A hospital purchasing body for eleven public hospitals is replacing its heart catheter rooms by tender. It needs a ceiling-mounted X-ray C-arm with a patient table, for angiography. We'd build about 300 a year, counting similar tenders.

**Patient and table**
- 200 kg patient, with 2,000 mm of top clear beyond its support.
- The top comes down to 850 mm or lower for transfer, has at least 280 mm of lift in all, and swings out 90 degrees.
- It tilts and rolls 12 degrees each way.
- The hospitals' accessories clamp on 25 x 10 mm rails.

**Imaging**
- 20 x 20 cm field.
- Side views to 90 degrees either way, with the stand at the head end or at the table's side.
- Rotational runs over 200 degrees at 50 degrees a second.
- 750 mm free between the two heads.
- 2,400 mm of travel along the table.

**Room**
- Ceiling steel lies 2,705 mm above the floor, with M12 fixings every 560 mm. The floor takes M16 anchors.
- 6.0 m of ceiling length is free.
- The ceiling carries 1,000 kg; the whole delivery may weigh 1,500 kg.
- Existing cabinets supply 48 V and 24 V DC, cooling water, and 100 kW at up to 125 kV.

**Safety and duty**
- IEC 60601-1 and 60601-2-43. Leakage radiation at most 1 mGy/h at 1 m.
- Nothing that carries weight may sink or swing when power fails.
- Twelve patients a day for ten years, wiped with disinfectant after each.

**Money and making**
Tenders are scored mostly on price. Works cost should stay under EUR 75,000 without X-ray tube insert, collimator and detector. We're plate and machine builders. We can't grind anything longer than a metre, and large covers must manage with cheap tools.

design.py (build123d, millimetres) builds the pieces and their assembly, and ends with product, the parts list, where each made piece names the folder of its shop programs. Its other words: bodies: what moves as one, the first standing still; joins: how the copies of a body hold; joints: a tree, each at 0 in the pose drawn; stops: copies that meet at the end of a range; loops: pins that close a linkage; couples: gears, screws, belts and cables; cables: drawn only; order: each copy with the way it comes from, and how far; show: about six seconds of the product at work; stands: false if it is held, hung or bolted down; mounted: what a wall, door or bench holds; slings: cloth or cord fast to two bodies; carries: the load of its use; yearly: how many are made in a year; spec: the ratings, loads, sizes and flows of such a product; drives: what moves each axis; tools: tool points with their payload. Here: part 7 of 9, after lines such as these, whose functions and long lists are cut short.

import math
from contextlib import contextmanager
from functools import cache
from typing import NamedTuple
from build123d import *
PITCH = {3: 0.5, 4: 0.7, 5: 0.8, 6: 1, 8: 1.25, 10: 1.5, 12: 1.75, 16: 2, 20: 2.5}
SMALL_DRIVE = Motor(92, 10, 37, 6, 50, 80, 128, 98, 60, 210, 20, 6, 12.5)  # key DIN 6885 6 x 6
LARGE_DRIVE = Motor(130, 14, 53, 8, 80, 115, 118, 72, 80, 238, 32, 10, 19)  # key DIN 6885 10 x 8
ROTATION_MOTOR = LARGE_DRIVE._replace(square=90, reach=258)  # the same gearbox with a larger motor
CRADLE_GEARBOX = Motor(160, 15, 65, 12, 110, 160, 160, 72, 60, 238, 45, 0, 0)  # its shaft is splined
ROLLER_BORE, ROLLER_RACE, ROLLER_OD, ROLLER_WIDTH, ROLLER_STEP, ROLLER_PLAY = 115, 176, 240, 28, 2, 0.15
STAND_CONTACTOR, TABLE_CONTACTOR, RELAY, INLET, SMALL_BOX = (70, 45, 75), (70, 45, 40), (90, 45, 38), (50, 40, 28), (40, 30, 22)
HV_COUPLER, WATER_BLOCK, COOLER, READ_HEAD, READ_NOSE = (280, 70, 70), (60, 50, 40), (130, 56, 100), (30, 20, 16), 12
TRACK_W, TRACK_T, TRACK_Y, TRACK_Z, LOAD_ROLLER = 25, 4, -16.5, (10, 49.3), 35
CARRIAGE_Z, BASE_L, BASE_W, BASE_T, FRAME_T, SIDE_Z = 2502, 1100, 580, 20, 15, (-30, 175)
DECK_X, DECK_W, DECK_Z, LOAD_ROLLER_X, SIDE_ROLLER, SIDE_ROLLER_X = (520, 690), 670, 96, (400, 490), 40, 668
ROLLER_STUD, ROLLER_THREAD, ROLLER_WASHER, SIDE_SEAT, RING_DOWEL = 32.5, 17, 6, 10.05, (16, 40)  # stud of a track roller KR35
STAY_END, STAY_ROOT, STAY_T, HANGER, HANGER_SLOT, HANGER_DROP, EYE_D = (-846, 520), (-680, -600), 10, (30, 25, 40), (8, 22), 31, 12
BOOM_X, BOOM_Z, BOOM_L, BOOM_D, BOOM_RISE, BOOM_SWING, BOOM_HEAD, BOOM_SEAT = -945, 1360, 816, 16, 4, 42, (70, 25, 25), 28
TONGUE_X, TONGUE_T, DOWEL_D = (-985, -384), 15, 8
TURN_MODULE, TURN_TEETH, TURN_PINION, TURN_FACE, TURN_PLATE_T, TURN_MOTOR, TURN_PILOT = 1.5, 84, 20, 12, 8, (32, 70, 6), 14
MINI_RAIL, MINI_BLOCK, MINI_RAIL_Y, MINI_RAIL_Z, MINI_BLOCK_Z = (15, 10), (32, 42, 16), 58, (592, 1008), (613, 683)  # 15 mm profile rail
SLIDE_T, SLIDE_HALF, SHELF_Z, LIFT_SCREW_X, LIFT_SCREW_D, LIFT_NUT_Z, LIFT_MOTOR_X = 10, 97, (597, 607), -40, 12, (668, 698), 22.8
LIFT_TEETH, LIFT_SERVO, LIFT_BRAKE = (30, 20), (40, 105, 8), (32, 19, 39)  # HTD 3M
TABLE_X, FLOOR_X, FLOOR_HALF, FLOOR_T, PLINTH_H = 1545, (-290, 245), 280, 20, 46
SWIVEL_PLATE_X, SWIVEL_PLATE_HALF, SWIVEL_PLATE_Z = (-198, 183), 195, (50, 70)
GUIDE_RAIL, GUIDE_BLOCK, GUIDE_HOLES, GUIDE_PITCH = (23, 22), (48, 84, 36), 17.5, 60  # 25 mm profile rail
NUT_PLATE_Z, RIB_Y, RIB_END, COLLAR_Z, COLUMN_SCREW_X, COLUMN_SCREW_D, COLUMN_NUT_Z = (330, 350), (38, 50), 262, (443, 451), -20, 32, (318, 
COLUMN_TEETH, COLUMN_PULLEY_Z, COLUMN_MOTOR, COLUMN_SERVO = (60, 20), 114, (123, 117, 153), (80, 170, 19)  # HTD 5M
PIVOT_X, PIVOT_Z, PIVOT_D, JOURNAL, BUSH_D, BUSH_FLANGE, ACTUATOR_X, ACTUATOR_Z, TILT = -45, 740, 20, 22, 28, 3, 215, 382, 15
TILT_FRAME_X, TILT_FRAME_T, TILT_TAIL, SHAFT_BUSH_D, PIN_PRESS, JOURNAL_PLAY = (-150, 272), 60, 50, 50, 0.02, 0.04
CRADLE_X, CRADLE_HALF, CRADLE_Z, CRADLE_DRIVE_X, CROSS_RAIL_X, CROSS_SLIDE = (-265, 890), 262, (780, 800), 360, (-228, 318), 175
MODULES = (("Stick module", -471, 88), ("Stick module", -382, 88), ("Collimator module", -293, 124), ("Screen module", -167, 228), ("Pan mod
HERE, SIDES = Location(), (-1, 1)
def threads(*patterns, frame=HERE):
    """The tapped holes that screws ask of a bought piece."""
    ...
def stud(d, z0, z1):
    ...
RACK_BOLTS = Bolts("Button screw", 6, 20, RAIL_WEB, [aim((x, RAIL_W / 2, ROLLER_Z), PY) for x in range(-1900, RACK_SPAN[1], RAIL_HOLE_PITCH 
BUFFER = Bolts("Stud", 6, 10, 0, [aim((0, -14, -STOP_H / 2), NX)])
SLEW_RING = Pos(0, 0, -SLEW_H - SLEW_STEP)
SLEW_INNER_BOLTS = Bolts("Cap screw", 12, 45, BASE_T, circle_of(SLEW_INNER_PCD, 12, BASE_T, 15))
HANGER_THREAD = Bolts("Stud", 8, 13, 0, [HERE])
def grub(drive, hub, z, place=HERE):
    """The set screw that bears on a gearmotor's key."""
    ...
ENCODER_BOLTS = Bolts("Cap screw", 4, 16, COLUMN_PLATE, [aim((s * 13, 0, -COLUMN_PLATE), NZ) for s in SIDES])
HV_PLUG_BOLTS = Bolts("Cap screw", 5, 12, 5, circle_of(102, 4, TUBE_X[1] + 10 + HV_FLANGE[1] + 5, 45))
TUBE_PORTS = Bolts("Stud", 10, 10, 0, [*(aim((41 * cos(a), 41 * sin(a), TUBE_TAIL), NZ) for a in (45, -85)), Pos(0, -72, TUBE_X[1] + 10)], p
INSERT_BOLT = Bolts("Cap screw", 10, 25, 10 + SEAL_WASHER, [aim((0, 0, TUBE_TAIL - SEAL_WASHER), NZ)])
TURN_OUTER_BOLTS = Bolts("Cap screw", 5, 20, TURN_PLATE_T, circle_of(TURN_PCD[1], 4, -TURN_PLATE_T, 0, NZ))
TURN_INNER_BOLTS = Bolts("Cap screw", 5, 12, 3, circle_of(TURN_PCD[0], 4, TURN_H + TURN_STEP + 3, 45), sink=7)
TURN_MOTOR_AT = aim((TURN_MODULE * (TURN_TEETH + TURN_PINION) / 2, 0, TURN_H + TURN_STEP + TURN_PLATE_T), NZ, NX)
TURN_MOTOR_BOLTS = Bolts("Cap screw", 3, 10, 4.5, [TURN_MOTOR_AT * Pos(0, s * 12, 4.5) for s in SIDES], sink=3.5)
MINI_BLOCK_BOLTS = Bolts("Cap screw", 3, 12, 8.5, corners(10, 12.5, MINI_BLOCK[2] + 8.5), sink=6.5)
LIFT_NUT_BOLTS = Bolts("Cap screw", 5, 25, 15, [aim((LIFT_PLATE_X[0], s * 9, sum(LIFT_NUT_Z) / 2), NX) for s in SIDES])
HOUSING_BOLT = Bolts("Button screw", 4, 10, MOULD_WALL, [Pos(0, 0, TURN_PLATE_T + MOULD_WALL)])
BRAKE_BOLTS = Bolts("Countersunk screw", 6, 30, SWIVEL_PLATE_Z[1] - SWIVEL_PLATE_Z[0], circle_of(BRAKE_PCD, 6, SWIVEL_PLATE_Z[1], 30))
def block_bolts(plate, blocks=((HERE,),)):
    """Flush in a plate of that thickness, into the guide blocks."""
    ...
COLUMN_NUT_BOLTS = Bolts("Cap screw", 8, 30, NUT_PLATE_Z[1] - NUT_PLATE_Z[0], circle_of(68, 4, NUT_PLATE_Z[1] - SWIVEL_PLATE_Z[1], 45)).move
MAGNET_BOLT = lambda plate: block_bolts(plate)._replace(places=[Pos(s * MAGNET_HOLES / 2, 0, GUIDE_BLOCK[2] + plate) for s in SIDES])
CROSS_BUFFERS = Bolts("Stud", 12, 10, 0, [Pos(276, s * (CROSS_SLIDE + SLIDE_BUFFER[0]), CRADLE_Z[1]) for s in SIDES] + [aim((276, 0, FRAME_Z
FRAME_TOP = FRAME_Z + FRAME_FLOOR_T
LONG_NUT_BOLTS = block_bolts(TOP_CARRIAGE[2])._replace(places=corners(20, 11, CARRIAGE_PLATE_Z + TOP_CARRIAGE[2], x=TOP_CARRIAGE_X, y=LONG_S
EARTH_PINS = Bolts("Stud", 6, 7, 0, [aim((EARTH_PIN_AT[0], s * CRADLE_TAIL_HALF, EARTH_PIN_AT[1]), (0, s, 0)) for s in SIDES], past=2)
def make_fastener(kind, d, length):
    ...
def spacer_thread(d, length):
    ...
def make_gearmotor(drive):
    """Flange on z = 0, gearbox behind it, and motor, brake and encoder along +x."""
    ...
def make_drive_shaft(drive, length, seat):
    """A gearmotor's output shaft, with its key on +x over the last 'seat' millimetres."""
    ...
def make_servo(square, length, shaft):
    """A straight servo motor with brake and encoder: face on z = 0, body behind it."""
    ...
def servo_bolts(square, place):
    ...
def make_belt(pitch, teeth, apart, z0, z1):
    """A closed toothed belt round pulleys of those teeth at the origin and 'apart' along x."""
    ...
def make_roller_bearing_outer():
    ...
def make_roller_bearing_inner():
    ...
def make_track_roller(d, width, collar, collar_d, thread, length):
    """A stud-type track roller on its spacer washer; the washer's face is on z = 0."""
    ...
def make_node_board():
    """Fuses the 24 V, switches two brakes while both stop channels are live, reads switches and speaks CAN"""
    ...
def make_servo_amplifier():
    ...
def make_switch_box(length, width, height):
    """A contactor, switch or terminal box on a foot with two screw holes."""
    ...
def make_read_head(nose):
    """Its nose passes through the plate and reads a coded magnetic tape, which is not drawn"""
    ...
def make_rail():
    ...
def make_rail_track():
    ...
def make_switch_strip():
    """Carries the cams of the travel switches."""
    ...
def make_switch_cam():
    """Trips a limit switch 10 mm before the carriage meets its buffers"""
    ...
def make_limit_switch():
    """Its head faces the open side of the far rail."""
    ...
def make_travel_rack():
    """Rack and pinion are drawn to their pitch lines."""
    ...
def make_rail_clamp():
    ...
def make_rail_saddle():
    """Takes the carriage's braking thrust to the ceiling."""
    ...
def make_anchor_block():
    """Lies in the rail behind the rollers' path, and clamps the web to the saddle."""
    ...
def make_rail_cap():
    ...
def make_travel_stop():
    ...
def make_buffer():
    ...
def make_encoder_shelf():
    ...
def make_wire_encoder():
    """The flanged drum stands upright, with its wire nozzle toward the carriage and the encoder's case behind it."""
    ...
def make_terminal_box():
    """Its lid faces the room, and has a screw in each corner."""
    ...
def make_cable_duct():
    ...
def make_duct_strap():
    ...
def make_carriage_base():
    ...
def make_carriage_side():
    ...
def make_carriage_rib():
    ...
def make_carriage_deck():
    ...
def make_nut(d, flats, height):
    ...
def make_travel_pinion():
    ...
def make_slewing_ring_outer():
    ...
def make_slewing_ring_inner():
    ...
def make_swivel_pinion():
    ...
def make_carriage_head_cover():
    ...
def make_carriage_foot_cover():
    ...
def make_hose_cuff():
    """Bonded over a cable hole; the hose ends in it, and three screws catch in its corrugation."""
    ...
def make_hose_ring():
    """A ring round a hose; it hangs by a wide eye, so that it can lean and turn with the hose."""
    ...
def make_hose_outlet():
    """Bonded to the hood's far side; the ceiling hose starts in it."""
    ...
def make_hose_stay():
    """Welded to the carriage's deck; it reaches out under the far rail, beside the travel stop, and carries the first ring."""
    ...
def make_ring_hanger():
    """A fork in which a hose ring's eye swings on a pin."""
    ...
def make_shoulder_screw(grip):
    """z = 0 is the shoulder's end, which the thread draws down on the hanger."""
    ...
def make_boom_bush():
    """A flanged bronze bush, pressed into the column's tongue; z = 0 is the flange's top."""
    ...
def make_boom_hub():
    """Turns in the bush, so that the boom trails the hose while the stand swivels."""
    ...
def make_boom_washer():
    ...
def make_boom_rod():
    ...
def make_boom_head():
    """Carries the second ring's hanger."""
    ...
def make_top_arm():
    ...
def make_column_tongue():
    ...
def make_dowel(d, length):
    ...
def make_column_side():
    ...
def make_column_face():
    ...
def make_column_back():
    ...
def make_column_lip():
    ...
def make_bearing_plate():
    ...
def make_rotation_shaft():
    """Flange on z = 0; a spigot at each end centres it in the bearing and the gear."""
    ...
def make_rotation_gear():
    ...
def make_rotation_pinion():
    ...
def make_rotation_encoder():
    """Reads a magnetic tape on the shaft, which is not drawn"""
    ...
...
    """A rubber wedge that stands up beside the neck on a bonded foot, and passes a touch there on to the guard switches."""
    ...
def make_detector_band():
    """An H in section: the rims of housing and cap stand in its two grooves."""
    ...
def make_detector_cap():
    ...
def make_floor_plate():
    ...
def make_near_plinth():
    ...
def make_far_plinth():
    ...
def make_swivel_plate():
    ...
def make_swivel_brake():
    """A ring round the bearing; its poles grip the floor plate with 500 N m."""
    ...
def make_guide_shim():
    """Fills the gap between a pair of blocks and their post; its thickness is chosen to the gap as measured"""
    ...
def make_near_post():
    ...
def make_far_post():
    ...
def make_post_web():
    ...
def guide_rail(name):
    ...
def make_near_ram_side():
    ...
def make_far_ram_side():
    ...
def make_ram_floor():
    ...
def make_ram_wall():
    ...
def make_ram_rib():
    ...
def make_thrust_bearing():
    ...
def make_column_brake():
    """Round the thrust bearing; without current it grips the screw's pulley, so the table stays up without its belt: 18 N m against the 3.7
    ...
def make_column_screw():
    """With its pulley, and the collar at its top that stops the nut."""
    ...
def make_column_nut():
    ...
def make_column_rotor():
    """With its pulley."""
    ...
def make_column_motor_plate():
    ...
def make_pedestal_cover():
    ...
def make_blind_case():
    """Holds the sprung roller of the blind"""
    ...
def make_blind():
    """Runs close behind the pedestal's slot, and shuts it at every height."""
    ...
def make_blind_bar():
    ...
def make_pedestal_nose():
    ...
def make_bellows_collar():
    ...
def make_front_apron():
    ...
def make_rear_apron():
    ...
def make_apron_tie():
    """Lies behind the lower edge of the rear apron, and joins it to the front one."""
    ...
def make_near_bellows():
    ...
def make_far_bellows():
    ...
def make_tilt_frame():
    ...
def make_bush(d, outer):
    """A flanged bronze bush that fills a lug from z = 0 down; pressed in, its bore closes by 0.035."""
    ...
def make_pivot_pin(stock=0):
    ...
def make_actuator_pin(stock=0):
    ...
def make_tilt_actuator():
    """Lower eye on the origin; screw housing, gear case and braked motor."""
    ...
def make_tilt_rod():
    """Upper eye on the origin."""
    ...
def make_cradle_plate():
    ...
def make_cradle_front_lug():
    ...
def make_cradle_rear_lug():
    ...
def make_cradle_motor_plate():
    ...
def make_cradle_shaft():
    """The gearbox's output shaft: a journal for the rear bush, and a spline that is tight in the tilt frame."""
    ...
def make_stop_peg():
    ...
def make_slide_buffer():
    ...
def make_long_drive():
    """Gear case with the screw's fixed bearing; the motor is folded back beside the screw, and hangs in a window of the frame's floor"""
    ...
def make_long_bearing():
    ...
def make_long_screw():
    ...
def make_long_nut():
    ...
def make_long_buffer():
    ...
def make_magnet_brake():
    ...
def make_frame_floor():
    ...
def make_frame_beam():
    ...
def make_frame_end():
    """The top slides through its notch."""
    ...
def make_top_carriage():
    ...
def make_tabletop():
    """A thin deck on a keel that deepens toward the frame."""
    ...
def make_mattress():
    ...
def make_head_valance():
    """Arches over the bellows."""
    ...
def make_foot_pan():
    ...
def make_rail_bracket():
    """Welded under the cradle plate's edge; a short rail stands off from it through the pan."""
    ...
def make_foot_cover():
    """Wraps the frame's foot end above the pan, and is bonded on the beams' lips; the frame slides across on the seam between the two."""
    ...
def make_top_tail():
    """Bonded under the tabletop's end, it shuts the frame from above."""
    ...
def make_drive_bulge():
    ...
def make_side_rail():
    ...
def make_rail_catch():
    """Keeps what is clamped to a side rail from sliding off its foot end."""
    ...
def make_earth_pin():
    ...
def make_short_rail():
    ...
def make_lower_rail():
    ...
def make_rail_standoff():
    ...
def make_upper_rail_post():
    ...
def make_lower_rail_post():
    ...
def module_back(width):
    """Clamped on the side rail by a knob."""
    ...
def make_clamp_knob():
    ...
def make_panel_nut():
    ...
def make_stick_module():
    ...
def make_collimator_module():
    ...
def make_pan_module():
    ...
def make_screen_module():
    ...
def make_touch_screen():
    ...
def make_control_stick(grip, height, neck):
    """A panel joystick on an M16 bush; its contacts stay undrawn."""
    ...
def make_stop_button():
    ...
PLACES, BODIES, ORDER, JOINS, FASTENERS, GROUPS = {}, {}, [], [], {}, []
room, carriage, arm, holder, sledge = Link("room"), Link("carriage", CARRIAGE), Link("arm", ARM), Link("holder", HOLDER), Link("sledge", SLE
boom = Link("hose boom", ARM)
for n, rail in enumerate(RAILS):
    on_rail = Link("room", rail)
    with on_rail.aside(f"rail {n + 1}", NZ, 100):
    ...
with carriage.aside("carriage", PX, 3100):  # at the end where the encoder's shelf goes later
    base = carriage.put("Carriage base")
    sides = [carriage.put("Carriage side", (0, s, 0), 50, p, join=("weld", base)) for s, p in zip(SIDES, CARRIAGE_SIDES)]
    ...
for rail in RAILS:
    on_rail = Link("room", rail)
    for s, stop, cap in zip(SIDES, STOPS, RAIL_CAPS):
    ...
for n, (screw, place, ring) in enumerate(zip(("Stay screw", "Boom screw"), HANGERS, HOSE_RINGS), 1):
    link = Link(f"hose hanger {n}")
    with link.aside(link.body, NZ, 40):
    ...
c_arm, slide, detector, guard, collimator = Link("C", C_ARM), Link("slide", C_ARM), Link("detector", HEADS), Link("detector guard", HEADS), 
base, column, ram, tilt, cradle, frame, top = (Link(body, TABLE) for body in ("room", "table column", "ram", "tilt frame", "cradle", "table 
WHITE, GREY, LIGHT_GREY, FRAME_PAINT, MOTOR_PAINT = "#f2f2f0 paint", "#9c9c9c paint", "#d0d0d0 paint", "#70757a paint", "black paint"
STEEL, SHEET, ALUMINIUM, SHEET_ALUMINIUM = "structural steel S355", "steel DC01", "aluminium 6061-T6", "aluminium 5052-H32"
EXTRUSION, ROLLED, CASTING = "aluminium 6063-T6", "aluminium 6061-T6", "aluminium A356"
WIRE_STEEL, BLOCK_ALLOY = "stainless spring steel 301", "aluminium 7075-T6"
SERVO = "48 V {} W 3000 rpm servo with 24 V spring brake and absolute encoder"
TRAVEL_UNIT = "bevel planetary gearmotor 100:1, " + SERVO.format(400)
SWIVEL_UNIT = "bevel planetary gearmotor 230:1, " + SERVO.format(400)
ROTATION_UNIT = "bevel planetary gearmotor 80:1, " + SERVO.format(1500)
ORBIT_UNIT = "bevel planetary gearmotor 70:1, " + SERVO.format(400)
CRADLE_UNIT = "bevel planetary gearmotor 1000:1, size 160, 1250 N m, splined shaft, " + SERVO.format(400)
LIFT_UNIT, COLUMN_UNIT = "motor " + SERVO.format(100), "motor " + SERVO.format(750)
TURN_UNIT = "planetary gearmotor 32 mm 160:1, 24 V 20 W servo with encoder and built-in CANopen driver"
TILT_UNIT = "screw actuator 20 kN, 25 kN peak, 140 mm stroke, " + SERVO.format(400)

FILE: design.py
RACK_SET = "rack set module 2, 2880 mm, with pinion of 55 teeth"
LIFT_SCREW_SET = "ball screw 12 x 4 with nut block, fixed bearing, pulley, and 24 V spring brake 0.5 N m with encoder"

COLUMN_SCREW_SET = "ball screw 32 x 5 with safety nut, thrust bearing, pulley, and 24 V power-off brake 18 N m with encoder"
LONG_UNIT = "ball screw actuator 16 x 16, 1250 mm stroke, with end buffers, planetary stage 3:1 and gear train 1:1, " + SERVO.format(400)
GUARD_UNIT = "sprung plunger switch M12, 6 mm travel, 10 N, two NC contacts, 24 V"
BLIND_UNIT = "spring roller blind 112 wide, 400 mm draw, steel-corded cloth"
LINING = "lead"  # soft rolled sheet, 99.94% pure, lacquered against the oil
ROLLER_BEARING = "crossed roller bearing 115 x 240 x 30, sealed, preloaded"
SLEWING_RING = "four-point slewing bearing 260 x 472 x 50, sealed, 116 teeth of module 4"
TURN_RING = "crossed roller slewing bearing 48 x 129 x 17, sealed, 84 teeth of module 1.5"
GUIDE, MINI_GUIDE = "linear ball guide size 25, rail with sealed blocks of C0 36 kN", "linear ball guide size 15, rail with sealed blocks"
STANDARDS = {"Cap screw": "ISO4762", "Button screw": "ISO7380", "Countersunk screw": "ISO10642", "Set screw": "ISO4026"}


def made(material, finish, **more):
    return {"material": material, "finish": finish, **more}


def bought(name, grams, material="steel", finish="steel", tapped=()):
    return {"bought": name, "grams": grams, "material": material, "finish": finish, **({"threads": list(tapped)} if tapped else {})}


def fastener(kind, d, length):
    if kind in STANDARDS:
        return {"bought": f"{STANDARDS[kind]} M{d}x{length:g}"}
    if kind == "Forming screw":
        return bought(f"thread-forming screw for plastics {d} x {length:g}", 0.6, finish="zinc steel", tapped=[stud(d, 0, -length) | {"pitch": -1.3}])
    top = float(kind.split()[1])
    socket = {"male": False, "d": d, "pitch": PITCH[d], "from": (0, 0, top), "to": (0, 0, top - spacer_thread(d, top))}
    return bought(f"male-female hexagon spacer M{d} x {top:g}", round(0.02 * d * d * top, 1), finish="zinc steel", tapped=[stud(d, 0, -length), socket])


def copies(name, piece):
    return [place * piece for place in PLACES[name]]


PIECES = {
    "Node board": made("FR4", "green plastic"),
    "Servo amplifier": bought("servo amplifier 48 V 40 A, 80 A peak, CANopen, safe torque off", 350, "aluminium", "black anodised aluminium"),
    "Roller bearing outer": bought(ROLLER_BEARING, 4000),
    "Roller bearing inner": bought(ROLLER_BEARING, 2800),
    "Rail": made(EXTRUSION, WHITE),
    "Rail track": made("hardened shaft steel", "steel"),
    "Switch strip": made(EXTRUSION, "aluminium"),
    "Travel rack": bought(RACK_SET, 8200, tapped=threads(RACK_BOLTS)),
    "Rail clamp": made(STEEL, WHITE),
    "Rail saddle": made(ALUMINIUM, "aluminium"),
    "Anchor block": made(ALUMINIUM, "aluminium"),
    "Rail cap": made("ABS", "black plastic"),
    "Travel stop": made(ALUMINIUM, "aluminium"),
    "Buffer": bought("rubber buffer 20 x 15 with M6 stud", 12, "rubber", "black rubber", [stud(BUFFER.d, 0, -BUFFER.length)]),
    "Encoder shelf": made(STEEL, WHITE),
    "Wire encoder": bought("absolute draw-wire encoder 5 m, 24 V, CANopen", 700, "aluminium", "black plastic"),
    "Terminal box": bought("terminal box 100 x 70 x 60 for 48 V 80 A, 24 V, CAN, stop link and anode drive, with parted chambers", 250, "ABS", "#a8a8a8 plastic"),
    "High-voltage coupler": bought("oil-filled high-voltage cable coupler 150 kV, two receptacles, earthed case", 2600, "aluminium", "grey paint"),
    "Water couplings": bought("block of two self-sealing quick couplings for 10 mm water hose", 280, "brass", "nickel"),
    "Safety relay": bought("two-channel safety relay 24 V, three input loops, force-guided outputs 6 A, monitored reset", 260, "PA6", "yellow plastic"),
    "Table contactor": bought("safety contactor 48 V DC 50 A, coil 24 V, mirror contacts", 300, "PA6", "grey plastic"),
    "Cable duct": made(EXTRUSION, WHITE),
    "Duct strap": made(STEEL, WHITE),
    "Carriage base": made(STEEL, FRAME_PAINT),
    "Carriage side": made(STEEL, FRAME_PAINT),
    "Carriage rib": made(STEEL, FRAME_PAINT),
    "Carriage deck": made(STEEL, FRAME_PAINT),
    "Load roller": bought("track roller KR35, sealed, with 6 mm spacer washer", 190, tapped=[stud(16, ROLLER_WASHER + ROLLER_THREAD - ROLLER_STUD, ROLLER_WASHER - ROLLER_STUD) | {"pitch": 1.5}]),
    "Nut M16": bought("low all-metal lock nut M16 x 1.5, 10 high", 24, finish="zinc steel", tapped=[stud(16, 0, 10) | {"male": False, "pitch": 1.5}]),
    "Nut M10": bought("all-metal lock nut M10", 11, finish="zinc steel", tapped=[stud(10, 0, 9) | {"male": False}]),
    "Side roller": bought("track roller 40 x 12 with polyamide tyre, sealed, stud M10 with 1 mm eccentric and hexagon socket", 90, finish="white plastic", tapped=[stud(10, 1 - FRAME_T, -27)]),
    "Travel gearmotor": bought(TRAVEL_UNIT, 5200, finish=MOTOR_PAINT),
    "Travel shaft": bought(TRAVEL_UNIT, 300),
    "Travel pinion": bought(RACK_SET, 1500, tapped=threads(grub(SMALL_DRIVE, 36, -8))),
    "Swivel gearmotor": bought(SWIVEL_UNIT, 11000, finish=MOTOR_PAINT),
    "Swivel shaft": bought(SWIVEL_UNIT, 750),
    "Swivel pinion": made("alloy steel 42CrMo4", "blackened steel"),
    "Slewing ring outer": bought(SLEWING_RING, 22000),
    "Slewing ring inner": bought(SLEWING_RING, 16000, tapped=threads(SLEW_INNER_BOLTS, frame=SLEW_RING)),
    "Contactor": bought("safety contactor 48 V DC 80 A, coil 24 V, mirror contacts", 450, "PA6", "grey plastic"),
    "Switch cam": made(STEEL, "zinc steel"),
    "Limit switch": bought("inductive safety limit switch 24 V, 8 mm range, two channels", 120, "PA6", "yellow plastic"),
    "Carriage head cover": made("ABS", WHITE),
    "Carriage foot cover": made("ABS", WHITE),
    "Hose cuff": made("ABS", WHITE),
    "Hose ring": made("ABS", WHITE),
    "Hose outlet": made("ABS", WHITE),
    "Hose stay": made(STEEL, WHITE),
    "Ring hanger": made(ALUMINIUM, WHITE),
    "Stay screw": bought("shoulder screw ISO 7379 10 x 10, M8", 20, tapped=[stud(HANGER_THREAD.d, 0, -HANGER_THREAD.length)]),
    "Boom screw": bought("shoulder screw ISO 7379 10 x 25, M8", 29, tapped=[stud(HANGER_THREAD.d, 0, -HANGER_THREAD.length)]),
    "Boom bush": bought("flanged bronze bush 22 x 28 x 50", 110, "bronze", "bronze"),
    "Boom hub": made(STEEL, WHITE),
    "Boom washer": bought("large washer ISO 7093 8.4 x 24 x 2", 6, finish="zinc steel"),
    "Boom rod": made(STEEL, WHITE),
    "Boom head": made(STEEL, WHITE),
    "Top arm": made(CASTING, WHITE),
    "Dowel": {"bought": "ISO2338 8x30"},
    "Ring dowel": {"bought": "ISO2338 16x40"},
    "Column tongue": made(STEEL, LIGHT_GREY),
    "Column side": made(STEEL, LIGHT_GREY),
    "Column face": made(STEEL, GREY),
    "Column back": made(STEEL, LIGHT_GREY),
    "Column lip": made(STEEL, WHITE),
    "Bearing plate": made(STEEL, GREY),
    "Rotation shaft": made("steel C45", "blackened steel"),
    "Rotation gear": made("alloy steel 42CrMo4", "blackened steel"),
    "Rotation pinion": made("alloy steel 42CrMo4", "blackened steel"),
    "Rotation motor plate": made(STEEL, "zinc steel"),
    "Rotation gearmotor": bought(ROTATION_UNIT, 12500, finish=MOTOR_PAINT),
    "Rotation drive shaft": bought(ROTATION_UNIT, 620),
    "Rotation encoder": bought("absolute magnetic ring encoder read head, 24 V", 120, "aluminium", "black plastic", threads(ENCODER_BOLTS)),
    "Column near cover": made("ABS", WHITE),
    "Column far cover": made("ABS", WHITE),
    "Hose socket": made("ABS", WHITE),
    "Column foot": made("ABS", WHITE),
    "Arm panel": made("ABS", WHITE),
    "Arm near cheek": made("ABS", WHITE),
    "Arm far cheek": made("ABS", WHITE),
    "Holder": made(CASTING, WHITE),
    "Guide arc": made(ROLLED, WHITE),
    "Arc outer wire": made(WIRE_STEEL, "stainless steel"),
    "Arc inner wire": made(WIRE_STEEL, "stainless steel"),
    "Arc lower cap": made("ABS", WHITE),
    "Arc stop": made(STEEL, "zinc steel"),
    "Arc upper cap": made("ABS", WHITE),
    "Arc rack": made("steel C45", "steel"),
    "Rack clamp": made("stainless steel 304", "stainless steel"),
    "Sledge frame": made(CASTING, WHITE),
    "Orbit gearmotor": bought(ORBIT_UNIT, 5000, finish=MOTOR_PAINT),
    "Orbit shaft": bought(ORBIT_UNIT, 350),
    "Orbit pinion": made("alloy steel 42CrMo4", "blackened steel"),
    "Arc roller block": made(BLOCK_ALLOY, WHITE),
    "C roller block": made(BLOCK_ALLOY, "aluminium"),
    "Orbit roller": bought("V-groove track roller 40 x 16, 90 degrees, full complement, sealed, C0 28 kN, hardened 20 mm pin with 1 mm eccentric", 250),
    "Sledge cover": made("ABS", WHITE),
    "Near pod": made("PA6", WHITE),
    "Far pod": made("PA6", WHITE),
    "Hose elbow": made("PA6", WHITE),
    "C body": made(ROLLED, WHITE),
    "C outer wire": made(WIRE_STEEL, "stainless steel"),
    "C inner wire": made(WIRE_STEEL, "stainless steel"),
    "C rack": made("steel C45", "steel"),
    "Pipe base": made("ABS", WHITE),
    "Pipe lid": made("ABS", WHITE),
    "Tube foot": made("aluminium 6061-T6", "aluminium"),
    "Tube post": made("aluminium 6061-T6", "aluminium"),
    "Tube deck": made(ALUMINIUM, "aluminium"),
    "Tube housing": made(ALUMINIUM, "aluminium"),
    "Tube anode cap": made(ALUMINIUM, "aluminium"),
    "Tube cathode cap": made(ALUMINIUM, "aluminium"),
    "Tube insert": bought("X-ray tube insert 125 kV 100 kW, flat emitter, 140 mm rotating anode", 12000, "stainless steel", "stainless steel", threads(INSERT_BOLT)),
    "Barrel lining": made(LINING, "dark grey paint"),
    "Anode lining": made(LINING, "dark grey paint"),
    "Cathode lining": made(LINING, "dark grey paint"),
    "Neck lining": made(LINING, "dark grey paint"),
    "Tube socket": bought("flat ceramic high-voltage receptacle 150 kV with flange and O-ring", 800, "ceramic", "white plastic", threads(HV_PLUG_BOLTS)),
    "Tube plug": bought("flat high-voltage plug 150 kV with silicone disc, lead-lined earthed shell", 900, "aluminium", "grey paint"),
    "Oil nipple": bought("hose nipple M10 for 10 mm oil hose, with seal", 16, finish="zinc steel", tapped=[stud(TUBE_PORTS.d, 0, -TUBE_PORTS.length)]),
    "Stator socket": bought("oil-tight three-pole socket M10, keyed, with seal", 18, "brass", "nickel", [stud(TUBE_PORTS.d, 0, -TUBE_PORTS.length)]),
    "Tube cooler": bought("oil-to-water heat exchanger 3 kW with 24 V 25 W oil pump, expansion bellows, overheat switch and self-sealing water couplings", 2400, "stainless steel", "stainless steel"),
    "Tube seal": bought("O-ring 166 x 2, FKM", 3, "rubber", "black rubber"),
    "Bonded seal": bought("bonded seal M10, 1.5 thick", 1, finish="zinc steel"),
    "Anode stator": bought("anode drive stator 200 Hz", 3200, "copper", "copper"),
    "Stator ring": made(SHEET_ALUMINIUM, "aluminium"),
    "Tube near cover": made("ABS", WHITE),
    "Tube far cover": made("ABS", WHITE),
    "Tube guard": made("rubber EPDM", "#9c9c9c rubber"),
    "Tube far guard": made("rubber EPDM", "#9c9c9c rubber"),
    "Switch mat": bought("pressure-sensitive switch strip 100 x 20 x 1.2, 24 V, four-wire, fail-safe", 4, "rubber", "#9c9c9c rubber"),
    "Collimator bumper": bought("pressure-sensitive foam bumper ring 130 x 92 x 8, 24 V, four-wire, fail-safe", 40, "foam", "white plastic"),
    "Guard switch": bought(GUARD_UNIT, 35, "brass", "nickel", [stud(12, 0, TURN_PLATE_T - 0.5)]),
    "Guard plunger": bought(GUARD_UNIT, 14, tapped=threads(HOUSING_BOLT)),
    "C end cap": made("ABS", WHITE),
    "Turn ring outer": bought(TURN_RING, 700, tapped=threads(TURN_OUTER_BOLTS)),
    "Turn ring inner": bought(TURN_RING, 450, tapped=threads(TURN_INNER_BOLTS)),
    "Turn gearmotor": bought(TURN_UNIT, 300, finish=MOTOR_PAINT, tapped=threads(TURN_MOTOR_BOLTS, frame=TURN_MOTOR_AT)),
    "Turn shaft": bought(TURN_UNIT, 15),
    "Turn pinion": made("steel C45", "blackened steel"),
    "Collimator plate": made(ALUMINIUM, "aluminium"),
    "Collimator": bought("X-ray collimator with copper filters and dose chamber, 24 V 40 W, CAN", 9000, "lead", "dark grey paint"),
    "Collimator cover": made("ABS", WHITE),
    "Detector wedge": made("aluminium 6061-T6", WHITE),
    "Lift plate": made(ALUMINIUM, WHITE),
    "Fin near cover": made("ABS", WHITE),
    "Fin far cover": made("ABS", WHITE),
    "Slide rail": bought(MINI_GUIDE, 440),
    "Slide block": bought(MINI_GUIDE, 60, tapped=threads(MINI_BLOCK_BOLTS)),
    "Slide plate": made(ALUMINIUM, "aluminium"),
    "Slide shelf": made(ALUMINIUM, "aluminium"),
    "Lift nut": bought(LIFT_SCREW_SET, 380, tapped=threads(LIFT_NUT_BOLTS)),
    "Lift screw": bought(LIFT_SCREW_SET, 380),
    "Lift bearing": bought(LIFT_SCREW_SET, 90),
    "Lift brake": bought(LIFT_SCREW_SET, 110, finish=MOTOR_PAINT),
    "Lift servo": bought(LIFT_UNIT, 600, finish=MOTOR_PAINT, tapped=threads(servo_bolts(LIFT_SERVO[0], HERE))),
    "Lift rotor": bought(LIFT_UNIT, 150),
    "Lift belt": bought("toothed belt HTD 201-3M-9", 6, "rubber", "black rubber"),
    "Lift motor plate": made(ALUMINIUM, "aluminium"),
    "Slide hood": made("ABS", WHITE),
    "Slide neck": made("ABS", WHITE),
    "Detector plate": made(ALUMINIUM, "aluminium"),
    "Detector panel": bought("flat detector 20 x 20 cm, amorphous silicon, with scatter grid and mounting ears, 24 V 60 W", 9500, "aluminium", "dark grey paint"),
    "Detector housing": made("ABS", WHITE),
    "Detector key": bought("self-adhesive membrane rocker key 16 x 28, 24 V, two contacts", 2, "PET", "#5a5a5a plastic"),
    "Detector wing": made("rubber EPDM", "#9c9c9c rubber"),
    "Detector band": made("ABS", GREY),
    "Detector cap": made("ABS", WHITE),
    "Floor socket": bought("power inlet with terminal block, 48 V 40 A, 24 V, CAN and stop link, keyed", 160, "PA6", "grey plastic"),
    "Floor plate": made(STEEL, "zinc steel"),
    "Near plinth": made("ABS", GREY),
    "Far plinth": made("ABS", GREY),
    "Swivel encoder": bought("absolute magnetic read head 24 V, CANopen, 21 mm nose", 60, "aluminium", "black plastic"),
    "Cross encoder": bought("absolute magnetic read head 24 V, CANopen, 47 mm nose", 70, "aluminium", "black plastic"),
    "Blind case": bought(BLIND_UNIT, 380, "aluminium", "aluminium"),
    "Blind": bought(BLIND_UNIT, 40, "fabric", "#d0d0d0 plastic"),
    "Blind bar": bought(BLIND_UNIT, 30, "aluminium", "aluminium"),
    "Guide shim": made("stainless steel 304", "stainless steel"),
    "Swivel plate": made(STEEL, FRAME_PAINT),
    "Swivel brake": bought("permanent-magnet holding ring 244 x 316, floating poles, 24 V 20 W, 14 kN, released by current", 6200, tapped=threads(BRAKE_BOLTS)),
    "Near post": made(STEEL, FRAME_PAINT),
    "Far post": made(STEEL, FRAME_PAINT),
    "Post web": made(STEEL, FRAME_PAINT),
    "Ram rail": bought(GUIDE, 1650),
    "Cross rail": bought(GUIDE, 1670),
    "Long rail": bought(GUIDE, 4700),
    "Guide block": bought(GUIDE, 550, tapped=threads(block_bolts(15))),
    "Near ram side": made(STEEL, FRAME_PAINT),
    "Far ram side": made(STEEL, FRAME_PAINT),
    "Ram floor": made(STEEL, FRAME_PAINT),
    "Ram wall": made(STEEL, FRAME_PAINT),
    "Ram rib": made(STEEL, FRAME_PAINT),
    "Thrust bearing": bought(COLUMN_SCREW_SET, 1200),
    "Column brake": bought(COLUMN_SCREW_SET, 950, finish=MOTOR_PAINT),
    "Column screw": bought(COLUMN_SCREW_SET, 3400),
    "Column nut": bought(COLUMN_SCREW_SET, 900, tapped=threads(COLUMN_NUT_BOLTS, frame=Pos(COLUMN_SCREW_X, 0, 0))),
    "Column servo": bought(COLUMN_UNIT, 2900, finish=MOTOR_PAINT, tapped=threads(servo_bolts(COLUMN_SERVO[0], HERE))),
    "Column rotor": bought(COLUMN_UNIT, 900),
    "Column belt": bought("toothed belt HTD 575-5M-25", 55, "rubber", "black rubber"),
    "Column motor plate": made(STEEL, "zinc steel"),
    "Pedestal cover": made(SHEET, WHITE),
    "Pedestal nose": made(SHEET, WHITE),
    "Bellows collar": made(ALUMINIUM, GREY),
    "Front apron": made(SHEET, WHITE),
    "Rear apron": made(SHEET, WHITE),
    "Apron tie": made(ALUMINIUM, "aluminium"),
    "Near bellows": made("rubber EPDM", "#6e6e6e rubber"),
    "Far bellows": made("rubber EPDM", "#6e6e6e rubber"),
    "Tilt frame": made(STEEL, FRAME_PAINT),
    "Pivot bush": bought("flanged bronze bush 22 x 28 x 18", 45, "bronze", "bronze"),
    "Shaft bush": bought("flanged bronze bush 45 x 50 x 18", 80, "bronze", "bronze"),
    "Pivot pin": made("alloy steel 42CrMo4", "steel"),
    "Actuator pin": made("alloy steel 42CrMo4", "steel"),
    "Tilt actuator": bought(TILT_UNIT, 7500, finish=MOTOR_PAINT),
    "Tilt rod": bought(TILT_UNIT, 1600),
    "Cradle plate": made(STEEL, FRAME_PAINT),
    "Cradle front lug": made(STEEL, FRAME_PAINT),
    "Cradle rear lug": made(STEEL, FRAME_PAINT),
    "Cradle motor plate": made(STEEL, FRAME_PAINT),
    "Cradle gearmotor": bought(CRADLE_UNIT, 22000, finish=MOTOR_PAINT),
    "Cradle shaft": bought(CRADLE_UNIT, 1900),
    "Stop peg": bought("hardened stop pin 16 x 25 with M8 stud", 42, tapped=[stud(8, 0, -10)]),
    "Slide buffer": bought("polyurethane stop buffer 30 x 25 on a steel core with M12 stud", 60, finish="black rubber", tapped=[stud(CROSS_BUFFERS.d, 0, -CROSS_BUFFERS.length)]),
    "Long drive": bought(LONG_UNIT, 2900, finish=MOTOR_PAINT),
    "Long bearing": bought(LONG_UNIT, 240),
    "Long screw": bought(LONG_UNIT, 2000),
    "Long nut": bought(LONG_UNIT, 480, tapped=threads(LONG_NUT_BOLTS)),
    "Long buffer": bought(LONG_UNIT, 5, "rubber", "black rubber"),
    "Stop socket": bought("keyed four-pole socket 24 V for the stop buttons' lead", 30, "PA6", "yellow plastic"),
    "Level switch": bought("safety tilt switch 24 V 3 A, closed within 2 degrees of level", 60, "PA6", "yellow plastic"),
    "Magnet brake": bought("permanent-magnet holding bar 160 x 48, floating poles, 24 V 10 W, 3500 N, released by current", 1900, tapped=threads(MAGNET_BOLT(15))),
    "Frame floor": made(STEEL, "zinc steel"),
    "Frame beam": made(EXTRUSION, WHITE),
    "Frame end": made(SHEET_ALUMINIUM, WHITE),
    "Top carriage": made(STEEL, "zinc steel"),
    "Tabletop": bought("radiolucent carbon-fibre sandwich tabletop 2815 x 450, 200 kg", 14000, "carbon fibre", "black plastic"),
    "Mattress": made("foam", "#4a4a4c rubber"),
    "Head valance": made(SHEET_ALUMINIUM, WHITE),
    "Foot pan": made("ABS", WHITE),
    "Foot cover": made("ABS", WHITE),
    "Top tail": made(SHEET_ALUMINIUM, WHITE),
    "Pan cuff": made("ABS", GREY),
    "Rail bracket": made(STEEL, FRAME_PAINT),
    "Drive bulge": made("ABS", WHITE),
    "Side rail": made("stainless steel 304", "stainless steel"),
    "Short rail": made("stainless steel 304", "stainless steel"),
    "Lower rail": made("stainless steel 304", "stainless steel"),
    "Rail standoff": made("stainless steel 303", "stainless steel"),
    "Rail catch": made(STEEL, "black paint"),
    "Earth pin": bought("equipotential bonding pin DIN 42801, with 28 mm disc, collar and M6 stud", 20, "brass", "nickel", [stud(EARTH_PINS.d, 0, -EARTH_PINS.length)]),
    "Upper rail post": made(STEEL, WHITE),
    "Lower rail post": made(STEEL, WHITE),
    "Stick module": made("ABS", WHITE),
    "Stick module back": made(EXTRUSION, WHITE),
    "Collimator module": made("ABS", WHITE),
    "Collimator module back": made(EXTRUSION, WHITE),
    "Screen module": made("ABS", WHITE),
    "Screen module back": made(EXTRUSION, WHITE),
    "Pan module": made("ABS", WHITE),
    "Pan module back": made(EXTRUSION, WHITE),
    "Clamp knob": bought("star knob 28 with M6 stud", 16, "PA6", "black plastic", [stud(6, 10, -17)]),
    "Panel nut": bought("panel nut M16 x 1", 4, "brass", "nickel", [stud(16, 0, 4) | {"male": False, "pitch": 1}]),
    "Touch screen": bought("bar touch panel 180 x 70, 24 V 6 W, CAN", 220, "glass", "dark grey plastic"),
    "Stand stick": bought("hold-to-run joystick 24 V, CAN, palm grip", 160, "PA6", "white plastic", [stud(16, 0, -22) | {"pitch": 1}]),
    "Table stick": bought("hold-to-run joystick 24 V, CAN, slim grip", 110, "PA6", "white plastic", [stud(16, 0, -22) | {"pitch": 1}]),
    "Small stick": bought("finger joystick 24 V, CAN", 40, "PA6", "light grey plastic", [stud(16, 0, -22) | {"pitch": 1}]),
    "Pan handle": bought("pan handle with force sensor and brake release switch, 24 V, CAN", 180, "PA6", "white plastic", [stud(16, 0, -22) | {"pitch": 1}]),
    "Stop button": bought("emergency stop button 24 V, two NC contacts", 35, "PA6", "#a01020 plastic", [stud(16, 0, -22) | {"pitch": 1}]),
    **{name: fastener(*size) for name, size in FASTENERS.items()},
}

if __name__ == "__main__":
    assembly = Compound(children=[
        *copies("Node board", make_node_board()),  # Node board
        *copies("Servo amplifier", make_servo_amplifier()),  # Servo amplifier
        *copies("Roller bearing outer", make_roller_bearing_outer()),  # Roller bearing outer
        *copies("Roller bearing inner", make_roller_bearing_inner()),  # Roller bearing inner
        *copies("Rail", make_rail()),  # Rail
        *copies("Rail track", make_rail_track()),  # Rail track
        *copies("Switch strip", make_switch_strip()),  # Switch strip
        *copies("Travel rack", make_travel_rack()),  # Travel rack
        *copies("Rail clamp", make_rail_clamp()),  # Rail clamp
        *copies("Rail saddle", make_rail_saddle()),  # Rail saddle
        *copies("Anchor block", make_anchor_block()),  # Anchor block
        *copies("Rail cap", make_rail_cap()),  # Rail cap
        *copies("Travel stop", make_travel_stop()),  # Travel stop
        *copies("Buffer", make_buffer()),  # Buffer
        *copies("Encoder shelf", make_encoder_shelf()),  # Encoder shelf
        *copies("Wire encoder", make_wire_encoder()),  # Wire encoder
        *copies("Terminal box", make_terminal_box()),  # Terminal box
        *copies("High-voltage coupler", make_switch_box(*HV_COUPLER)),  # High-voltage coupler
        *copies("Water couplings", make_switch_box(*WATER_BLOCK)),  # Water couplings
        *copies("Safety relay", make_switch_box(*RELAY)),  # Safety relay
        *copies("Table contactor", make_switch_box(*TABLE_CONTACTOR)),  # Table contactor
        *copies("Cable duct", make_cable_duct()),  # Cable duct
        *copies("Duct strap", make_duct_strap()),  # Duct strap
        *copies("Carriage base", make_carriage_base()),  # Carriage base
        *copies("Carriage side", make_carriage_side()),  # Carriage side
        *copies("Carriage rib", make_carriage_rib()),  # Carriage rib
        *copies("Carriage deck", make_carriage_deck()),  # Carriage deck
        *copies("Load roller", make_track_roller(LOAD_ROLLER, 18, ROLLER_WASHER + 0.8, 27, 16, ROLLER_STUD - ROLLER_WASHER)),  # Load roller
        *copies("Nut M16", make_nut(16, 24, 10)),  # Nut M16
        *copies("Nut M10", make_nut(10, 16, 9)),  # Nut M10
        *copies("Side roller", make_track_roller(SIDE_ROLLER, 12, 8, 16, 10, 27)),  # Side roller
        *copies("Travel gearmotor", make_gearmotor(SMALL_DRIVE)),  # Travel gearmotor
        *copies("Travel shaft", make_drive_shaft(SMALL_DRIVE, 63, 36)),  # Travel shaft
        *copies("Travel pinion", make_travel_pinion()),  # Travel pinion
        *copies("Swivel gearmotor", make_gearmotor(LARGE_DRIVE)),  # Swivel gearmotor
        *copies("Swivel shaft", make_drive_shaft(LARGE_DRIVE, 66, 52)),  # Swivel shaft
        *copies("Swivel pinion", make_swivel_pinion()),  # Swivel pinion
        *copies("Slewing ring outer", make_slewing_ring_outer()),  # Slewing ring outer
        *copies("Slewing ring inner", make_slewing_ring_inner()),  # Slewing ring inner
        *copies("Contactor", make_switch_box(*STAND_CONTACTOR)),  # Contactor
        *copies("Switch cam", make_switch_cam()),  # Switch cam
        *copies("Limit switch", make_limit_switch()),  # Limit switch
        *copies("Carriage head cover", make_carriage_head_cover()),  # Carriage head cover
        *copies("Carriage foot cover", make_carriage_foot_cover()),  # Carriage foot cover
        *copies("Hose cuff", make_hose_cuff()),  # Hose cuff
        *copies("Hose ring", make_hose_ring()),  # Hose ring
        *copies("Hose outlet", make_hose_outlet()),  # Hose outlet
        *copies("Hose stay", make_hose_stay()),  # Hose stay
        *copies("Ring hanger", make_ring_hanger()),  # Ring hanger
        *copies("Stay screw", make_shoulder_screw(STAY_T)),  # Stay screw
        *copies("Boom screw", make_shoulder_screw(BOOM_HEAD[2])),  # Boom screw
        *copies("Boom bush", make_boom_bush()),  # Boom bush
        *copies("Boom hub", make_boom_hub()),  # Boom hub
        *copies("Boom washer", make_boom_washer()),  # Boom washer
        *copies("Boom rod", make_boom_rod()),  # Boom rod
        *copies("Boom head", make_boom_head()),  # Boom head
        *copies("Top arm", make_top_arm()),  # Top arm
        *copies("Dowel", make_dowel(DOWEL_D, 30)),  # Dowel
        *copies("Ring dowel", make_dowel(*RING_DOWEL)),  # Ring dowel
        *copies("Column tongue", make_column_tongue()),  # Column tongue
        *copies("Column side", make_column_side()),  # Column side
        *copies("Column face", make_column_face()),  # Column face
        *copies("Column back", make_column_back()),  # Column back
        *copies("Column lip", make_column_lip()),  # Column lip
        *copies("Bearing plate", make_bearing_plate()),  # Bearing plate
        *copies("Rotation shaft", make_rotation_shaft()),  # Rotation shaft
        *copies("Rotation gear", make_rotation_gear()),  # Rotation gear
        *copies("Rotation pinion", make_rotation_pinion()),  # Rotation pinion
        *copies("Rotation motor plate", make_rotation_motor_plate()),  # Rotation motor plate
        *copies("Rotation gearmotor", make_gearmotor(ROTATION_MOTOR)),  # Rotation gearmotor
        *copies("Rotation drive shaft", make_drive_shaft(LARGE_DRIVE, 45, 40)),  # Rotation drive shaft
        *copies("Rotation encoder", make_rotation_encoder()),  # Rotation encoder
        *copies("Column near cover", make_column_near_cover()),  # Column near cover
        *copies("Column far cover", make_column_far_cover()),  # Column far cover
        *copies("Hose socket", make_hose_socket()),  # Hose socket
        *copies("Column foot", make_column_foot()),  # Column foot
        *copies("Arm panel", make_arm_panel()),  # Arm panel
        *copies("Arm near cheek", make_arm_near_cheek()),  # Arm near cheek
        *copies("Arm far cheek", make_arm_far_cheek()),  # Arm far cheek
        *copies("Holder", make_holder()),  # Holder
        *copies("Guide arc", make_guide_arc()),  # Guide arc
        *copies("Arc outer wire", make_arc_outer_wire()),  # Arc outer wire
        *copies("Arc inner wire", make_arc_inner_wire()),  # Arc inner wire
        *copies("Arc lower cap", make_arc_lower_cap()),  # Arc lower cap
        *copies("Arc stop", make_arc_stop()),  # Arc stop
        *copies("Arc upper cap", make_arc_upper_cap()),  # Arc upper cap
        *copies("Arc rack", make_arc_rack()),  # Arc rack
        *copies("Rack clamp", make_rack_clamp()),  # Rack clamp
        *copies("Sledge frame", make_sledge_frame()),  # Sledge frame
        *copies("Orbit gearmotor", make_gearmotor(SMALL_DRIVE)),  # Orbit gearmotor
        *copies("Orbit shaft", make_drive_shaft(SMALL_DRIVE, 85, 42)),  # Orbit shaft
        *copies("Orbit pinion", make_orbit_pinion()),  # Orbit pinion
        *copies("Arc roller block", make_arc_roller_block()),  # Arc roller block
        *copies("C roller block", make_c_roller_block()),  # C roller block
        *copies("Orbit roller", make_orbit_roller()),  # Orbit roller
        *copies("Sledge cover", make_sledge_cover()),  # Sledge cover
        *copies("Near pod", make_near_pod()),  # Near pod
        *copies("Far pod", make_far_pod()),  # Far pod
        *copies("Hose elbow", make_hose_elbow()),  # Hose elbow
        *copies("C body", make_c_body()),  # C body
        *copies("C outer wire", make_c_outer_wire()),  # C outer wire
        *copies("C inner wire", make_c_inner_wire()),  # C inner wire
        *copies("C rack", make_c_rack()),  # C rack
        *copies("Pipe base", make_pipe_base()),  # Pipe base
        *copies("Pipe lid", make_pipe_lid()),  # Pipe lid
        *copies("Tube foot", make_tube_foot()),  # Tube foot
        *copies("Tube post", make_tube_post()),  # Tube post
        *copies("Tube deck", make_tube_deck()),  # Tube deck
        *copies("Tube housing", make_tube_housing()),  # Tube housing
        *copies("Tube anode cap", make_tube_anode_cap()),  # Tube anode cap
        *copies("Tube cathode cap", make_tube_cathode_cap()),  # Tube cathode cap
        *copies("Tube insert", make_tube_insert()),  # Tube insert
        *copies("Barrel lining", make_barrel_lining()),  # Barrel lining
        *copies("Anode lining", make_anode_lining()),  # Anode lining
        *copies("Cathode lining", make_cathode_lining()),  # Cathode lining
        *copies("Neck lining", make_neck_lining()),  # Neck lining
        *copies("Tube socket", make_tube_socket()),  # Tube socket
        *copies("Tube plug", make_tube_plug()),  # Tube plug
        *copies("Oil nipple", make_tube_fitting(6.5)),  # Oil nipple
        *copies("Stator socket", make_tube_fitting(0)),  # Stator socket
        *copies("Tube cooler", make_switch_box(*COOLER)),  # Tube cooler
        *copies("Tube seal", make_tube_seal()),  # Tube seal

        *copies("Bonded seal", make_bonded_seal()),  # Bonded seal
        *copies("Anode stator", make_anode_stator()),  # Anode stator
        *copies("Stator ring", make_stator_ring()),  # Stator ring
        *copies("Tube near cover", make_tube_near_cover()),  # Tube near cover
        *copies("Tube far cover", make_tube_far_cover()),  # Tube far cover
        *copies("Tube guard", make_tube_guard()),  # Tube guard
        *copies("Tube far guard", make_tube_far_guard()),  # Tube far guard
        *copies("Switch mat", make_switch_mat()),  # Switch mat
        *copies("Collimator bumper", make_collimator_bumper()),  # Collimator bumper
        *copies("Guard switch", make_guard_switch()),  # Guard switch
        *copies("Guard plunger", make_guard_plunger()),  # Guard plunger
        *copies("C end cap", make_c_end_cap()),  # C end cap
        *copies("Turn ring outer", make_turn_ring_outer()),  # Turn ring outer
        *copies("Turn ring inner", make_turn_ring_inner()),  # Turn ring inner
        *copies("Turn gearmotor", make_turn_gearmotor()),  # Turn gearmotor
        *copies("Turn shaft", make_turn_shaft()),  # Turn shaft
        *copies("Turn pinion", make_turn_pinion()),  # Turn pinion
        *copies("Collimator plate", make_collimator_plate()),  # Collimator plate
        *copies("Collimator", make_collimator()),  # Collimator
        *copies("Collimator cover", make_collimator_cover()),  # Collimator cover
        *copies("Detector wedge", make_detector_wedge()),  # Detector wedge
        *copies("Lift plate", make_lift_plate()),  # Lift plate
        *copies("Fin near cover", make_fin_near_cover()),  # Fin near cover
        *copies("Fin far cover", make_fin_far_cover()),  # Fin far cover
        *copies("Slide rail", make_slide_rail()),  # Slide rail
        *copies("Slide block", guide_block(MINI_RAIL, MINI_BLOCK, MINI_BLOCK_BOLTS)),  # Slide block
        *copies("Slide plate", make_slide_plate()),  # Slide plate
        *copies("Slide shelf", make_slide_shelf()),  # Slide shelf
        *copies("Lift nut", make_lift_nut()),  # Lift nut
        *copies("Lift screw", make_lift_screw()),  # Lift screw
        *copies("Lift bearing", make_lift_bearing()),  # Lift bearing
        *copies("Lift brake", make_lift_brake()),  # Lift brake
        *copies("Lift servo", make_servo(*LIFT_SERVO)),  # Lift servo
        *copies("Lift rotor", make_lift_rotor()),  # Lift rotor
        *copies("Lift belt", make_belt(3, LIFT_TEETH, LIFT_MOTOR_X - LIFT_SCREW_X, 1, 10)),  # Lift belt
        *copies("Lift motor plate", make_lift_motor_plate()),  # Lift motor plate
        *copies("Slide hood", make_slide_hood()),  # Slide hood
        *copies("Slide neck", make_slide_neck()),  # Slide neck
        *copies("Detector plate", make_detector_plate()),  # Detector plate
        *copies("Detector panel", make_detector_panel()),  # Detector panel
        *copies("Detector housing", make_detector_housing()),  # Detector housing
        *copies("Detector key", make_detector_key()),  # Detector key
        *copies("Detector wing", make_detector_wing()),  # Detector wing
        *copies("Detector band", make_detector_band()),  # Detector band
        *copies("Detector cap", make_detector_cap()),  # Detector cap
        *copies("Floor socket", make_switch_box(*INLET)),  # Floor socket
        *copies("Floor plate", make_floor_plate()),  # Floor plate
        *copies("Near plinth", make_near_plinth()),  # Near plinth
        *copies("Far plinth", make_far_plinth()),  # Far plinth
        *copies("Swivel encoder", make_read_head(SWIVEL_PLATE_Z[1] - FLOOR_T - ROLLER_WIDTH - 1)),  # Swivel encoder
        *copies("Cross encoder", make_read_head(FRAME_TOP - CRADLE_Z[1] - 1)),  # Cross encoder
        *copies("Blind case", make_blind_case()),  # Blind case
        *copies("Blind", make_blind()),  # Blind
        *copies("Blind bar", make_blind_bar()),  # Blind bar
        *copies("Guide shim", make_guide_shim()),  # Guide shim
        *copies("Swivel plate", make_swivel_plate()),  # Swivel plate
        *copies("Swivel brake", make_swivel_brake()),  # Swivel brake
        *copies("Near post", make_near_post()),  # Near post
        *copies("Far post", make_far_post()),  # Far post
        *copies("Post web", make_post_web()),  # Post web
        *copies("Ram rail", guide_rail("Ram")),  # Ram rail
        *copies("Cross rail", guide_rail("Cross")),  # Cross rail
        *copies("Long rail", guide_rail("Long")),  # Long rail
        *copies("Guide block", guide_block(GUIDE_RAIL, GUIDE_BLOCK, block_bolts(15))),  # Guide block
        *copies("Near ram side", make_near_ram_side()),  # Near ram side
        *copies("Far ram side", make_far_ram_side()),  # Far ram side
        *copies("Ram floor", make_ram_floor()),  # Ram floor
        *copies("Ram wall", make_ram_wall()),  # Ram wall
        *copies("Ram rib", make_ram_rib()),  # Ram rib
        *copies("Thrust bearing", make_thrust_bearing()),  # Thrust bearing
        *copies("Column brake", make_column_brake()),  # Column brake
        *copies("Column screw", make_column_screw()),  # Column screw
        *copies("Column nut", make_column_nut()),  # Column nut
        *copies("Column servo", make_servo(*COLUMN_SERVO)),  # Column servo
        *copies("Column rotor", make_column_rotor()),  # Column rotor
        *copies("Column belt", make_belt(5, COLUMN_TEETH, math.hypot(COLUMN_MOTOR[0] - COLUMN_SCREW_X, COLUMN_MOTOR[1]), 0.5, 25.5)),  # Column belt
        *copies("Column motor plate", make_column_motor_plate()),  # Column motor plate
        *copies("Pedestal cover", make_pedestal_cover()),  # Pedestal cover
        *copies("Pedestal nose", make_pedestal_nose()),  # Pedestal nose
        *copies("Bellows collar", make_bellows_collar()),  # Bellows collar
        *copies("Front apron", make_front_apron()),  # Front apron
        *copies("Rear apron", make_rear_apron()),  # Rear apron
        *copies("Apron tie", make_apron_tie()),  # Apron tie
        *copies("Near bellows", make_near_bellows()),  # Near bellows
        *copies("Far bellows", make_far_bellows()),  # Far bellows
        *copies("Tilt frame", make_tilt_frame()),  # Tilt frame
        *copies("Pivot bush", make_bush(JOURNAL, BUSH_D)),  # Pivot bush
        *copies("Shaft bush", make_bush(CRADLE_GEARBOX.shaft, SHAFT_BUSH_D)),  # Shaft bush
        *copies("Pivot pin", make_pivot_pin()),  # Pivot pin
        *copies("Actuator pin", make_actuator_pin()),  # Actuator pin
        *copies("Tilt actuator", make_tilt_actuator()),  # Tilt actuator
        *copies("Tilt rod", make_tilt_rod()),  # Tilt rod
        *copies("Cradle plate", make_cradle_plate()),  # Cradle plate
        *copies("Cradle front lug", make_cradle_front_lug()),  # Cradle front lug
        *copies("Cradle rear lug", make_cradle_rear_lug()),  # Cradle rear lug
        *copies("Cradle motor plate", make_cradle_motor_plate()),  # Cradle motor plate
        *copies("Cradle gearmotor", make_gearmotor(CRADLE_GEARBOX)),  # Cradle gearmotor
        *copies("Cradle shaft", make_cradle_shaft()),  # Cradle shaft
        *copies("Stop peg", make_stop_peg()),  # Stop peg
        *copies("Slide buffer", make_slide_buffer()),  # Slide buffer
        *copies("Long drive", make_long_drive()),  # Long drive
        *copies("Long bearing", make_long_bearing()),  # Long bearing
        *copies("Long screw", make_long_screw()),  # Long screw
        *copies("Long nut", make_long_nut()),  # Long nut
        *copies("Long buffer", make_long_buffer()),  # Long buffer
        *copies("Stop socket", make_switch_box(*SMALL_BOX)),  # Stop socket
        *copies("Level switch", make_switch_box(*SMALL_BOX)),  # Level switch
        *copies("Magnet brake", make_magnet_brake()),  # Magnet brake
        *copies("Frame floor", make_frame_floor()),  # Frame floor
        *copies("Frame beam", make_frame_beam()),  # Frame beam
        *copies("Frame end", make_frame_end()),  # Frame end
        *copies("Top carriage", make_top_carriage()),  # Top carriage
        *copies("Tabletop", make_tabletop()),  # Tabletop
        *copies("Mattress", make_mattress()),  # Mattress
        *copies("Head valance", make_head_valance()),  # Head valance
        *copies("Foot pan", make_foot_pan()),  # Foot pan
        *copies("Foot cover", make_foot_cover()),  # Foot cover
        *copies("Top tail", make_top_tail()),  # Top tail
        *copies("Pan cuff", make_hose_cuff()),  # Pan cuff
        *copies("Rail bracket", make_rail_bracket()),  # Rail bracket
        *copies("Drive bulge", make_drive_bulge()),  # Drive bulge
        *copies("Side rail", make_side_rail()),  # Side rail
        *copies("Short rail", make_short_rail()),  # Short rail
        *copies("Lower rail", make_lower_rail()),  # Lower rail
        *copies("Rail standoff", make_rail_standoff()),  # Rail standoff
        *copies("Rail catch", make_rail_catch()),  # Rail catch
        *copies("Earth pin", make_earth_pin()),  # Earth pin
        *copies("Upper rail post", make_upper_rail_post()),  # Upper rail post
        *copies("Lower rail post", make_lower_rail_post()),  # Lower rail post
        *copies("Stick module", make_stick_module()),  # Stick module
        *copies("Stick module back", module_back(MODULES[0][2])),  # Stick module back
        *copies("Collimator module", make_collimator_module()),  # Collimator module
        *copies("Collimator module back", module_back(MODULES[2][2])),  # Collimator module back
        *copies("Screen module", make_screen_module()),  # Screen module
        *copies("Screen module back", module_back(MODULES[3][2])),  # Screen module back
        *copies("Pan module", make_pan_module()),  # Pan module
        *copies("Pan module back", module_back(MODULES[4][2])),  # Pan module back
        *copies("Clamp knob", make_clamp_knob()),  # Clamp knob
        *copies("Panel nut", make_panel_nut()),  # Panel nut
        *copies("Touch screen", make_touch_screen()),  # Touch screen
        *copies("Stand stick", make_control_stick(56, 80, 44)),  # Stand stick
        *copies("Table stick", make_control_stick(28, 98, 22)),  # Table stick
        *copies("Small stick", make_control_stick(15, 52, 10)),  # Small stick
        *copies("Pan handle", make_control_stick(54, 102, 36)),  # Pan handle
        *copies("Stop button", make_stop_button()),  # Stop button
        *copies("Button screw M3x6", make_fastener(*FASTENERS["Button screw M3x6"])),  # Button screw M3x6
        *copies("Button screw M4x10", make_fastener(*FASTENERS["Button screw M4x10"])),  # Button screw M4x10
        *copies("Button screw M4x12", make_fastener(*FASTENERS["Button screw M4x12"])),  # Button screw M4x12
        *copies("Button screw M4x25", make_fastener(*FASTENERS["Button screw M4x25"])),  # Button screw M4x25
        *copies("Button screw M4x6", make_fastener(*FASTENERS["Button screw M4x6"])),  # Button screw M4x6
        *copies("Button screw M4x8", make_fastener(*FASTENERS["Button screw M4x8"])),  # Button screw M4x8
        *copies("Button screw M5x10", make_fastener(*FASTENERS["Button screw M5x10"])),  # Button screw M5x10
        *copies("Button screw M5x12", make_fastener(*FASTENERS["Button screw M5x12"])),  # Button screw M5x12
        *copies("Button screw M5x16", make_fastener(*FASTENERS["Button screw M5x16"])),  # Button screw M5x16
        *copies("Button screw M6x12", make_fastener(*FASTENERS["Button screw M6x12"])),  # Button screw M6x12
        *copies("Button screw M6x16", make_fastener(*FASTENERS["Button screw M6x16"])),  # Button screw M6x16
        *copies("Button screw M6x20", make_fastener(*FASTENERS["Button screw M6x20"])),  # Button screw M6x20
        *copies("Cap screw M10x16", make_fastener(*FASTENERS["Cap screw M10x16"])),  # Cap screw M10x16
        *copies("Cap screw M10x25", make_fastener(*FASTENERS["Cap screw M10x25"])),  # Cap screw M10x25
        *copies("Cap screw M10x30", make_fastener(*FASTENERS["Cap screw M10x30"])),  # Cap screw M10x30
        *copies("Cap screw M10x35", make_fastener(*FASTENERS["Cap screw M10x35"])),  # Cap screw M10x35
        *copies("Cap screw M10x40", make_fastener(*FASTENERS["Cap screw M10x40"])),  # Cap screw M10x40
        *copies("Cap screw M10x45", make_fastener(*FASTENERS["Cap screw M10x45"])),  # Cap screw M10x45
        *copies("Cap screw M10x50", make_fastener(*FASTENERS["Cap screw M10x50"])),  # Cap screw M10x50
        *copies("Cap screw M10x70", make_fastener(*FASTENERS["Cap screw M10x70"])),  # Cap screw M10x70
        *copies("Cap screw M12x30", make_fastener(*FASTENERS["Cap screw M12x30"])),  # Cap screw M12x30
        *copies("Cap screw M12x45", make_fastener(*FASTENERS["Cap screw M12x45"])),  # Cap screw M12x45
        *copies("Cap screw M12x50", make_fastener(*FASTENERS["Cap screw M12x50"])),  # Cap screw M12x50
        *copies("Cap screw M3x10", make_fastener(*FASTENERS["Cap screw M3x10"])),  # Cap screw M3x10
        *copies("Cap screw M3x12", make_fastener(*FASTENERS["Cap screw M3x12"])),  # Cap screw M3x12
        *copies("Cap screw M4x10", make_fastener(*FASTENERS["Cap screw M4x10"])),  # Cap screw M4x10
        *copies("Cap screw M4x12", make_fastener(*FASTENERS["Cap screw M4x12"])),  # Cap screw M4x12
        *copies("Cap screw M4x16", make_fastener(*FASTENERS["Cap screw M4x16"])),  # Cap screw M4x16
        *copies("Cap screw M4x6", make_fastener(*FASTENERS["Cap screw M4x6"])),  # Cap screw M4x6
        *copies("Cap screw M4x8", make_fastener(*FASTENERS["Cap screw M4x8"])),  # Cap screw M4x8
        *copies("Cap screw M5x12", make_fastener(*FASTENERS["Cap screw M5x12"])),  # Cap screw M5x12
        *copies("Cap screw M5x16", make_fastener(*FASTENERS["Cap screw M5x16"])),  # Cap screw M5x16
        *copies("Cap screw M5x20", make_fastener(*FASTENERS["Cap screw M5x20"])),  # Cap screw M5x20
        *copies("Cap screw M5x25", make_fastener(*FASTENERS["Cap screw M5x25"])),  # Cap screw M5x25
        *copies("Cap screw M5x35", make_fastener(*FASTENERS["Cap screw M5x35"])),  # Cap screw M5x35
